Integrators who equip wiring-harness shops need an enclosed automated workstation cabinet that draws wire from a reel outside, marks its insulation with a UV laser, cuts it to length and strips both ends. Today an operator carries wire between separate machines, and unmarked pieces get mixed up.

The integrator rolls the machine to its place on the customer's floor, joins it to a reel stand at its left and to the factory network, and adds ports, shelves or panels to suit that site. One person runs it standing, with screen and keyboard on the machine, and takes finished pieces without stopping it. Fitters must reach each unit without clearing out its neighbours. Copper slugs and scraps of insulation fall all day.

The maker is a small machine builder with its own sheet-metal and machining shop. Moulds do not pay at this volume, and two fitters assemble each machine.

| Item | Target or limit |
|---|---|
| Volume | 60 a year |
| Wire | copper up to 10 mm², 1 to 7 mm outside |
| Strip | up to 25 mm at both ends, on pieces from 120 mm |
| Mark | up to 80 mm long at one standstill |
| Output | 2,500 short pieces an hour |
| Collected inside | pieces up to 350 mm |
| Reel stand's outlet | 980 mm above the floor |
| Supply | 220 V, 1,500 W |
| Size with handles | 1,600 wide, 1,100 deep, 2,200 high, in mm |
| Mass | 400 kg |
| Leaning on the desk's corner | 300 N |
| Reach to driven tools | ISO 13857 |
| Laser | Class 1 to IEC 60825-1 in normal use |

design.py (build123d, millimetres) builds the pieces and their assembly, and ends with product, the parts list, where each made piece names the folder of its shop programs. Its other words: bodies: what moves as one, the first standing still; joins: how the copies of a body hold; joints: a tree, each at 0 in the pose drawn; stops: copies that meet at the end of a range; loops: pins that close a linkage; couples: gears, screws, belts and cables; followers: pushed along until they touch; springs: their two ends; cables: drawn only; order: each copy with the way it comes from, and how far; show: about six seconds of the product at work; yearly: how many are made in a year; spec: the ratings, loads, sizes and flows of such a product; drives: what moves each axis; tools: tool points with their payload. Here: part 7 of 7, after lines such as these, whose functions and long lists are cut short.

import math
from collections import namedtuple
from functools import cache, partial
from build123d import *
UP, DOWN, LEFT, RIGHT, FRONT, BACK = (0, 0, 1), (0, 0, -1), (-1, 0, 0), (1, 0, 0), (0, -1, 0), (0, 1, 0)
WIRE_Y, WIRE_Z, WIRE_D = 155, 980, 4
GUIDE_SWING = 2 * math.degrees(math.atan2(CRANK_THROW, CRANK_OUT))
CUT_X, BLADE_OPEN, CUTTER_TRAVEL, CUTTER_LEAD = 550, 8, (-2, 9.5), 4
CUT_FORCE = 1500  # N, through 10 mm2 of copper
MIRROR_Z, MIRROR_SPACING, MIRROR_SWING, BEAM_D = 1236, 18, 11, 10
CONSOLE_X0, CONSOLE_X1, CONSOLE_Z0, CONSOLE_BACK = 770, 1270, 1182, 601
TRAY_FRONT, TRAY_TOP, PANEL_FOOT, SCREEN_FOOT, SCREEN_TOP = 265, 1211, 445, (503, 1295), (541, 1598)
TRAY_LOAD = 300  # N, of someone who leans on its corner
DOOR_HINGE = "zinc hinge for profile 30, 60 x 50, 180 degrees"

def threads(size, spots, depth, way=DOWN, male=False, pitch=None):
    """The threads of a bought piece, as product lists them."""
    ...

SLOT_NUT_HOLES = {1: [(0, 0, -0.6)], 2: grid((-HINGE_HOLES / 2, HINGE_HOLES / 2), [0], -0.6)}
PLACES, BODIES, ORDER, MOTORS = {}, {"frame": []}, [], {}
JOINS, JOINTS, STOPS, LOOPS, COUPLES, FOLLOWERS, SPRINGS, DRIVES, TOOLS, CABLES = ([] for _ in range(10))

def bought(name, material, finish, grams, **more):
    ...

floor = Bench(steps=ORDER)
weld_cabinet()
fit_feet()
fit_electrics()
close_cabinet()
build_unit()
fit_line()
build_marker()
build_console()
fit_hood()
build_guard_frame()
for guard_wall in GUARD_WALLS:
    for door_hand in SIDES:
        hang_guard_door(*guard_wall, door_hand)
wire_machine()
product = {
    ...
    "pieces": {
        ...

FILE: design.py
        "Slot nut": bought("T-slot nut for profile 30, slot 8, M5, steel", "mild steel", "zinc steel", 6, threads=threads(5, SLOT_NUT_HOLES[1], 5.6)),
        "Double slot nut": bought("T-slot nut for profile 30, slot 8, 2 x M5, steel", "mild steel", "zinc steel", 20, threads=threads(5, SLOT_NUT_HOLES[2], 5.6)),
        "Hinge frame leaf": bought(DOOR_HINGE, "zinc die-cast", "#c4c6ca chrome", 55),
        "Hinge door leaf": bought(DOOR_HINGE, "zinc die-cast", "#c4c6ca chrome", 42),
        "Pull handle": bought("bow handle, 90 between holes", "PA6-GF30", "black plastic", 26),
        "Door catch": bought("magnetic door catch with coded reed interlock, 2 channels, 24 V", "PBT with a ferrite magnet", "#3a362c plastic", 45),
        "Catch strike": bought("coded magnet strike for the door catch", "mild steel", "#c9b48c zinc steel", 28),
        "Button screw M4x6": {"bought": "ISO7380 M4x6"},
        "Button screw M4x8": {"bought": "ISO7380 M4x8"},
        "Button screw M4x10": {"bought": "ISO7380 M4x10"},
        "Button screw M4x12": {"bought": "ISO7380 M4x12"},
        "Button screw M5x8": {"bought": "ISO7380 M5x8"},
        "Button screw M5x12": {"bought": "ISO7380 M5x12"},
        "Button screw M6x12": {"bought": "ISO7380 M6x12"},
        "Button screw M8x16": {"bought": "ISO7380 M8x16"},
        "Button screw M8x20": {"bought": "ISO7380 M8x20"},
        "Button screw M8x45": {"bought": "ISO7380 M8x45"},
        "Cap screw M3x6": {"bought": "ISO4762 M3x6"},
        "Cap screw M3x8": {"bought": "ISO4762 M3x8"},
        "Cap screw M3x12": {"bought": "ISO4762 M3x12"},
        "Cap screw M3x40": {"bought": "ISO4762 M3x40"},
        "Cap screw M4x12": {"bought": "ISO4762 M4x12"},
        "Cap screw M4x16": {"bought": "ISO4762 M4x16"},
        "Cap screw M4x20": {"bought": "ISO4762 M4x20"},
        "Cap screw M4x25": {"bought": "ISO4762 M4x25"},
        "Cap screw M5x12": {"bought": "ISO4762 M5x12"},
        "Cap screw M5x16": {"bought": "ISO4762 M5x16"},
        "Cap screw M5x20": {"bought": "ISO4762 M5x20"},
        "Cap screw M5x25": {"bought": "ISO4762 M5x25"},
        "Cap screw M5x40": {"bought": "ISO4762 M5x40"},
        "Cap screw M5x50": {"bought": "ISO4762 M5x50"},
        "Cap screw M5x55": {"bought": "ISO4762 M5x55"},
        "Cap screw M6x16": {"bought": "ISO4762 M6x16"},
        "Cap screw M6x20": {"bought": "ISO4762 M6x20"},
        "Cap screw M8x25": {"bought": "ISO4762 M8x25"},
        "Hexagon screw M4x10": {"bought": "ISO4017 M4x10"},
        "Hexagon screw M5x30": {"bought": "ISO4017 M5x30"},
        "Countersunk screw M3x8": {"bought": "ISO10642 M3x8"},
        "Countersunk screw M3x10": {"bought": "ISO10642 M3x10"},
        "Countersunk screw M4x8": {"bought": "ISO10642 M4x8"},
        "Countersunk screw M4x12": {"bought": "ISO10642 M4x12"},
        "Countersunk screw M4x16": {"bought": "ISO10642 M4x16"},
        "Countersunk screw M5x12": {"bought": "ISO10642 M5x12"},
        "Countersunk screw M5x16": {"bought": "ISO10642 M5x16"},
        "Set screw M4x6": {"bought": "ISO4026 M4x6"},
        "Set screw M8x10": {"bought": "ISO4026 M8x10"},
    },
    "bodies": BODIES,
    # Screws in the cutter, the feeds, the guide and the scan head, and all set screws, go in with thread locker, which is not listed
    "joins": JOINS,
    "joints": JOINTS,
    "stops": STOPS,
    "loops": LOOPS,
    "couples": COUPLES,
    "followers": FOLLOWERS,
    "springs": SPRINGS,
    "drives": DRIVES,
    "tools": TOOLS,
    # Rails
    #   220 V, 6.8 A at 1500 W: cord 3 x 1.5 mm2, gland, main switch, breaker C10 with 30 mA trip, filter, terminals; from the switch on, 3 x 1 mm2.
    #     The earth core runs unswitched to the terminals, and from there to a stud each on the plate, the cabinet, the deck and the console.
    #     The steel doors carry nothing electric, and have no earth lead.
    #     Straight from the terminals: chiller 2 A, PC 0.7 A, monitor 0.1 A, control supply, and laser supply, so that the laser stays warm.
    #     Behind both contactors in series (12 A): the three servo drives (2.8 A, 8.5 A peak each) and the scanner supply.
    #   24 V, 14.6 A, laser supply: the laser, 12.5 A, on 2 x 1.5 mm2.
    #   24 V, 6.5 A, control supply: safety relay and contactor coils 0.7 A, controller board 1 A; behind both contactors, the stepper drive, 3 A peak.
    #   +-15 V 3 A, scanner supply: the two mirror drivers, by way of the marking card's scanner socket. The card itself has 5 V from the PC's USB.
    # Drivers and inputs
    #   Cutter, infeed and outfeed servos: a drive each, with a motor cable (4 x 0.75 mm2) and an encoder cable through the unit's hole.
    #   Guide stepper and its encoder: the stepper drive, by one cable through the same hole. The drives hang on one bus from the PC.
    #   Mirrors and their position detectors: the two drivers in the scan head, by the scanner cable from the marking card.
    #   Laser trigger: the marking card. The laser's and the head's cables run in the conduit; the hoses have a hole of their own. No axis has a brake.
    #   Shutter and both fans: outputs of the controller board, which talks to the PC by RS-485.
    #   Cutter home, wire-out, water flow, start, reset, halt and the guard's state: inputs of the controller board.
    # Safety circuit
    #   The emergency stop, the eight door catches and the roller window's catch lie in series on both channels of the safety relay.
    #   The relay drops both contactors, and so all six drives; it also opens the servo drives' safe torque off, the laser's interlock and the shutter's lead.
    #   It arms again only by the reset button's second contact, and only if the mirror contacts show that both contactors have opened.
    "cables": CABLES,
    "order": ORDER,
    "show": [
        {"move": {"focus lift": 120}, "seconds": 1},
        {"move": {"focus lift": 0}, "seconds": 0.8},
        {"move": {"first mirror": 8, "second mirror": -MIRROR_SWING}, "seconds": 0.2},
        {"move": {"first mirror": -8, "second mirror": MIRROR_SWING}, "seconds": 0.4},
        {"move": {"first mirror": 0, "second mirror": 0}, "seconds": 0.2},
        {"move": {"infeed": 720, "outfeed": 720}, "seconds": 1, "steady": True},
        {"move": {"cutter": CUTTER_TRAVEL[1] - 1}, "seconds": 0.4},
        {"move": {"cutter": 0, "guide crank": round(180 - GUIDE_SWING, 1)}, "seconds": 0.5},
        {"move": {"outfeed": 630, "cutter": 7}, "seconds": 0.5},
        {"move": {"outfeed": 1080}, "seconds": 0.5},
        {"move": {"cutter": 0, "guide crank": 0}, "seconds": 0.5},
    ],
    "spec": {"grams": 308000, "volts": 220, "watts": 1500,
             "loads": [{"on": "Blade-2", "newtons": CUT_FORCE, "way": list(UP), "at": [CUT_X, WIRE_Y, WIRE_Z + BLADE_OPEN]},
                       {"on": "Console shell-1", "newtons": TRAY_LOAD, "way": list(DOWN), "at": [CONSOLE_X1 - 10, TRAY_FRONT + 10, TRAY_TOP]}]},
}
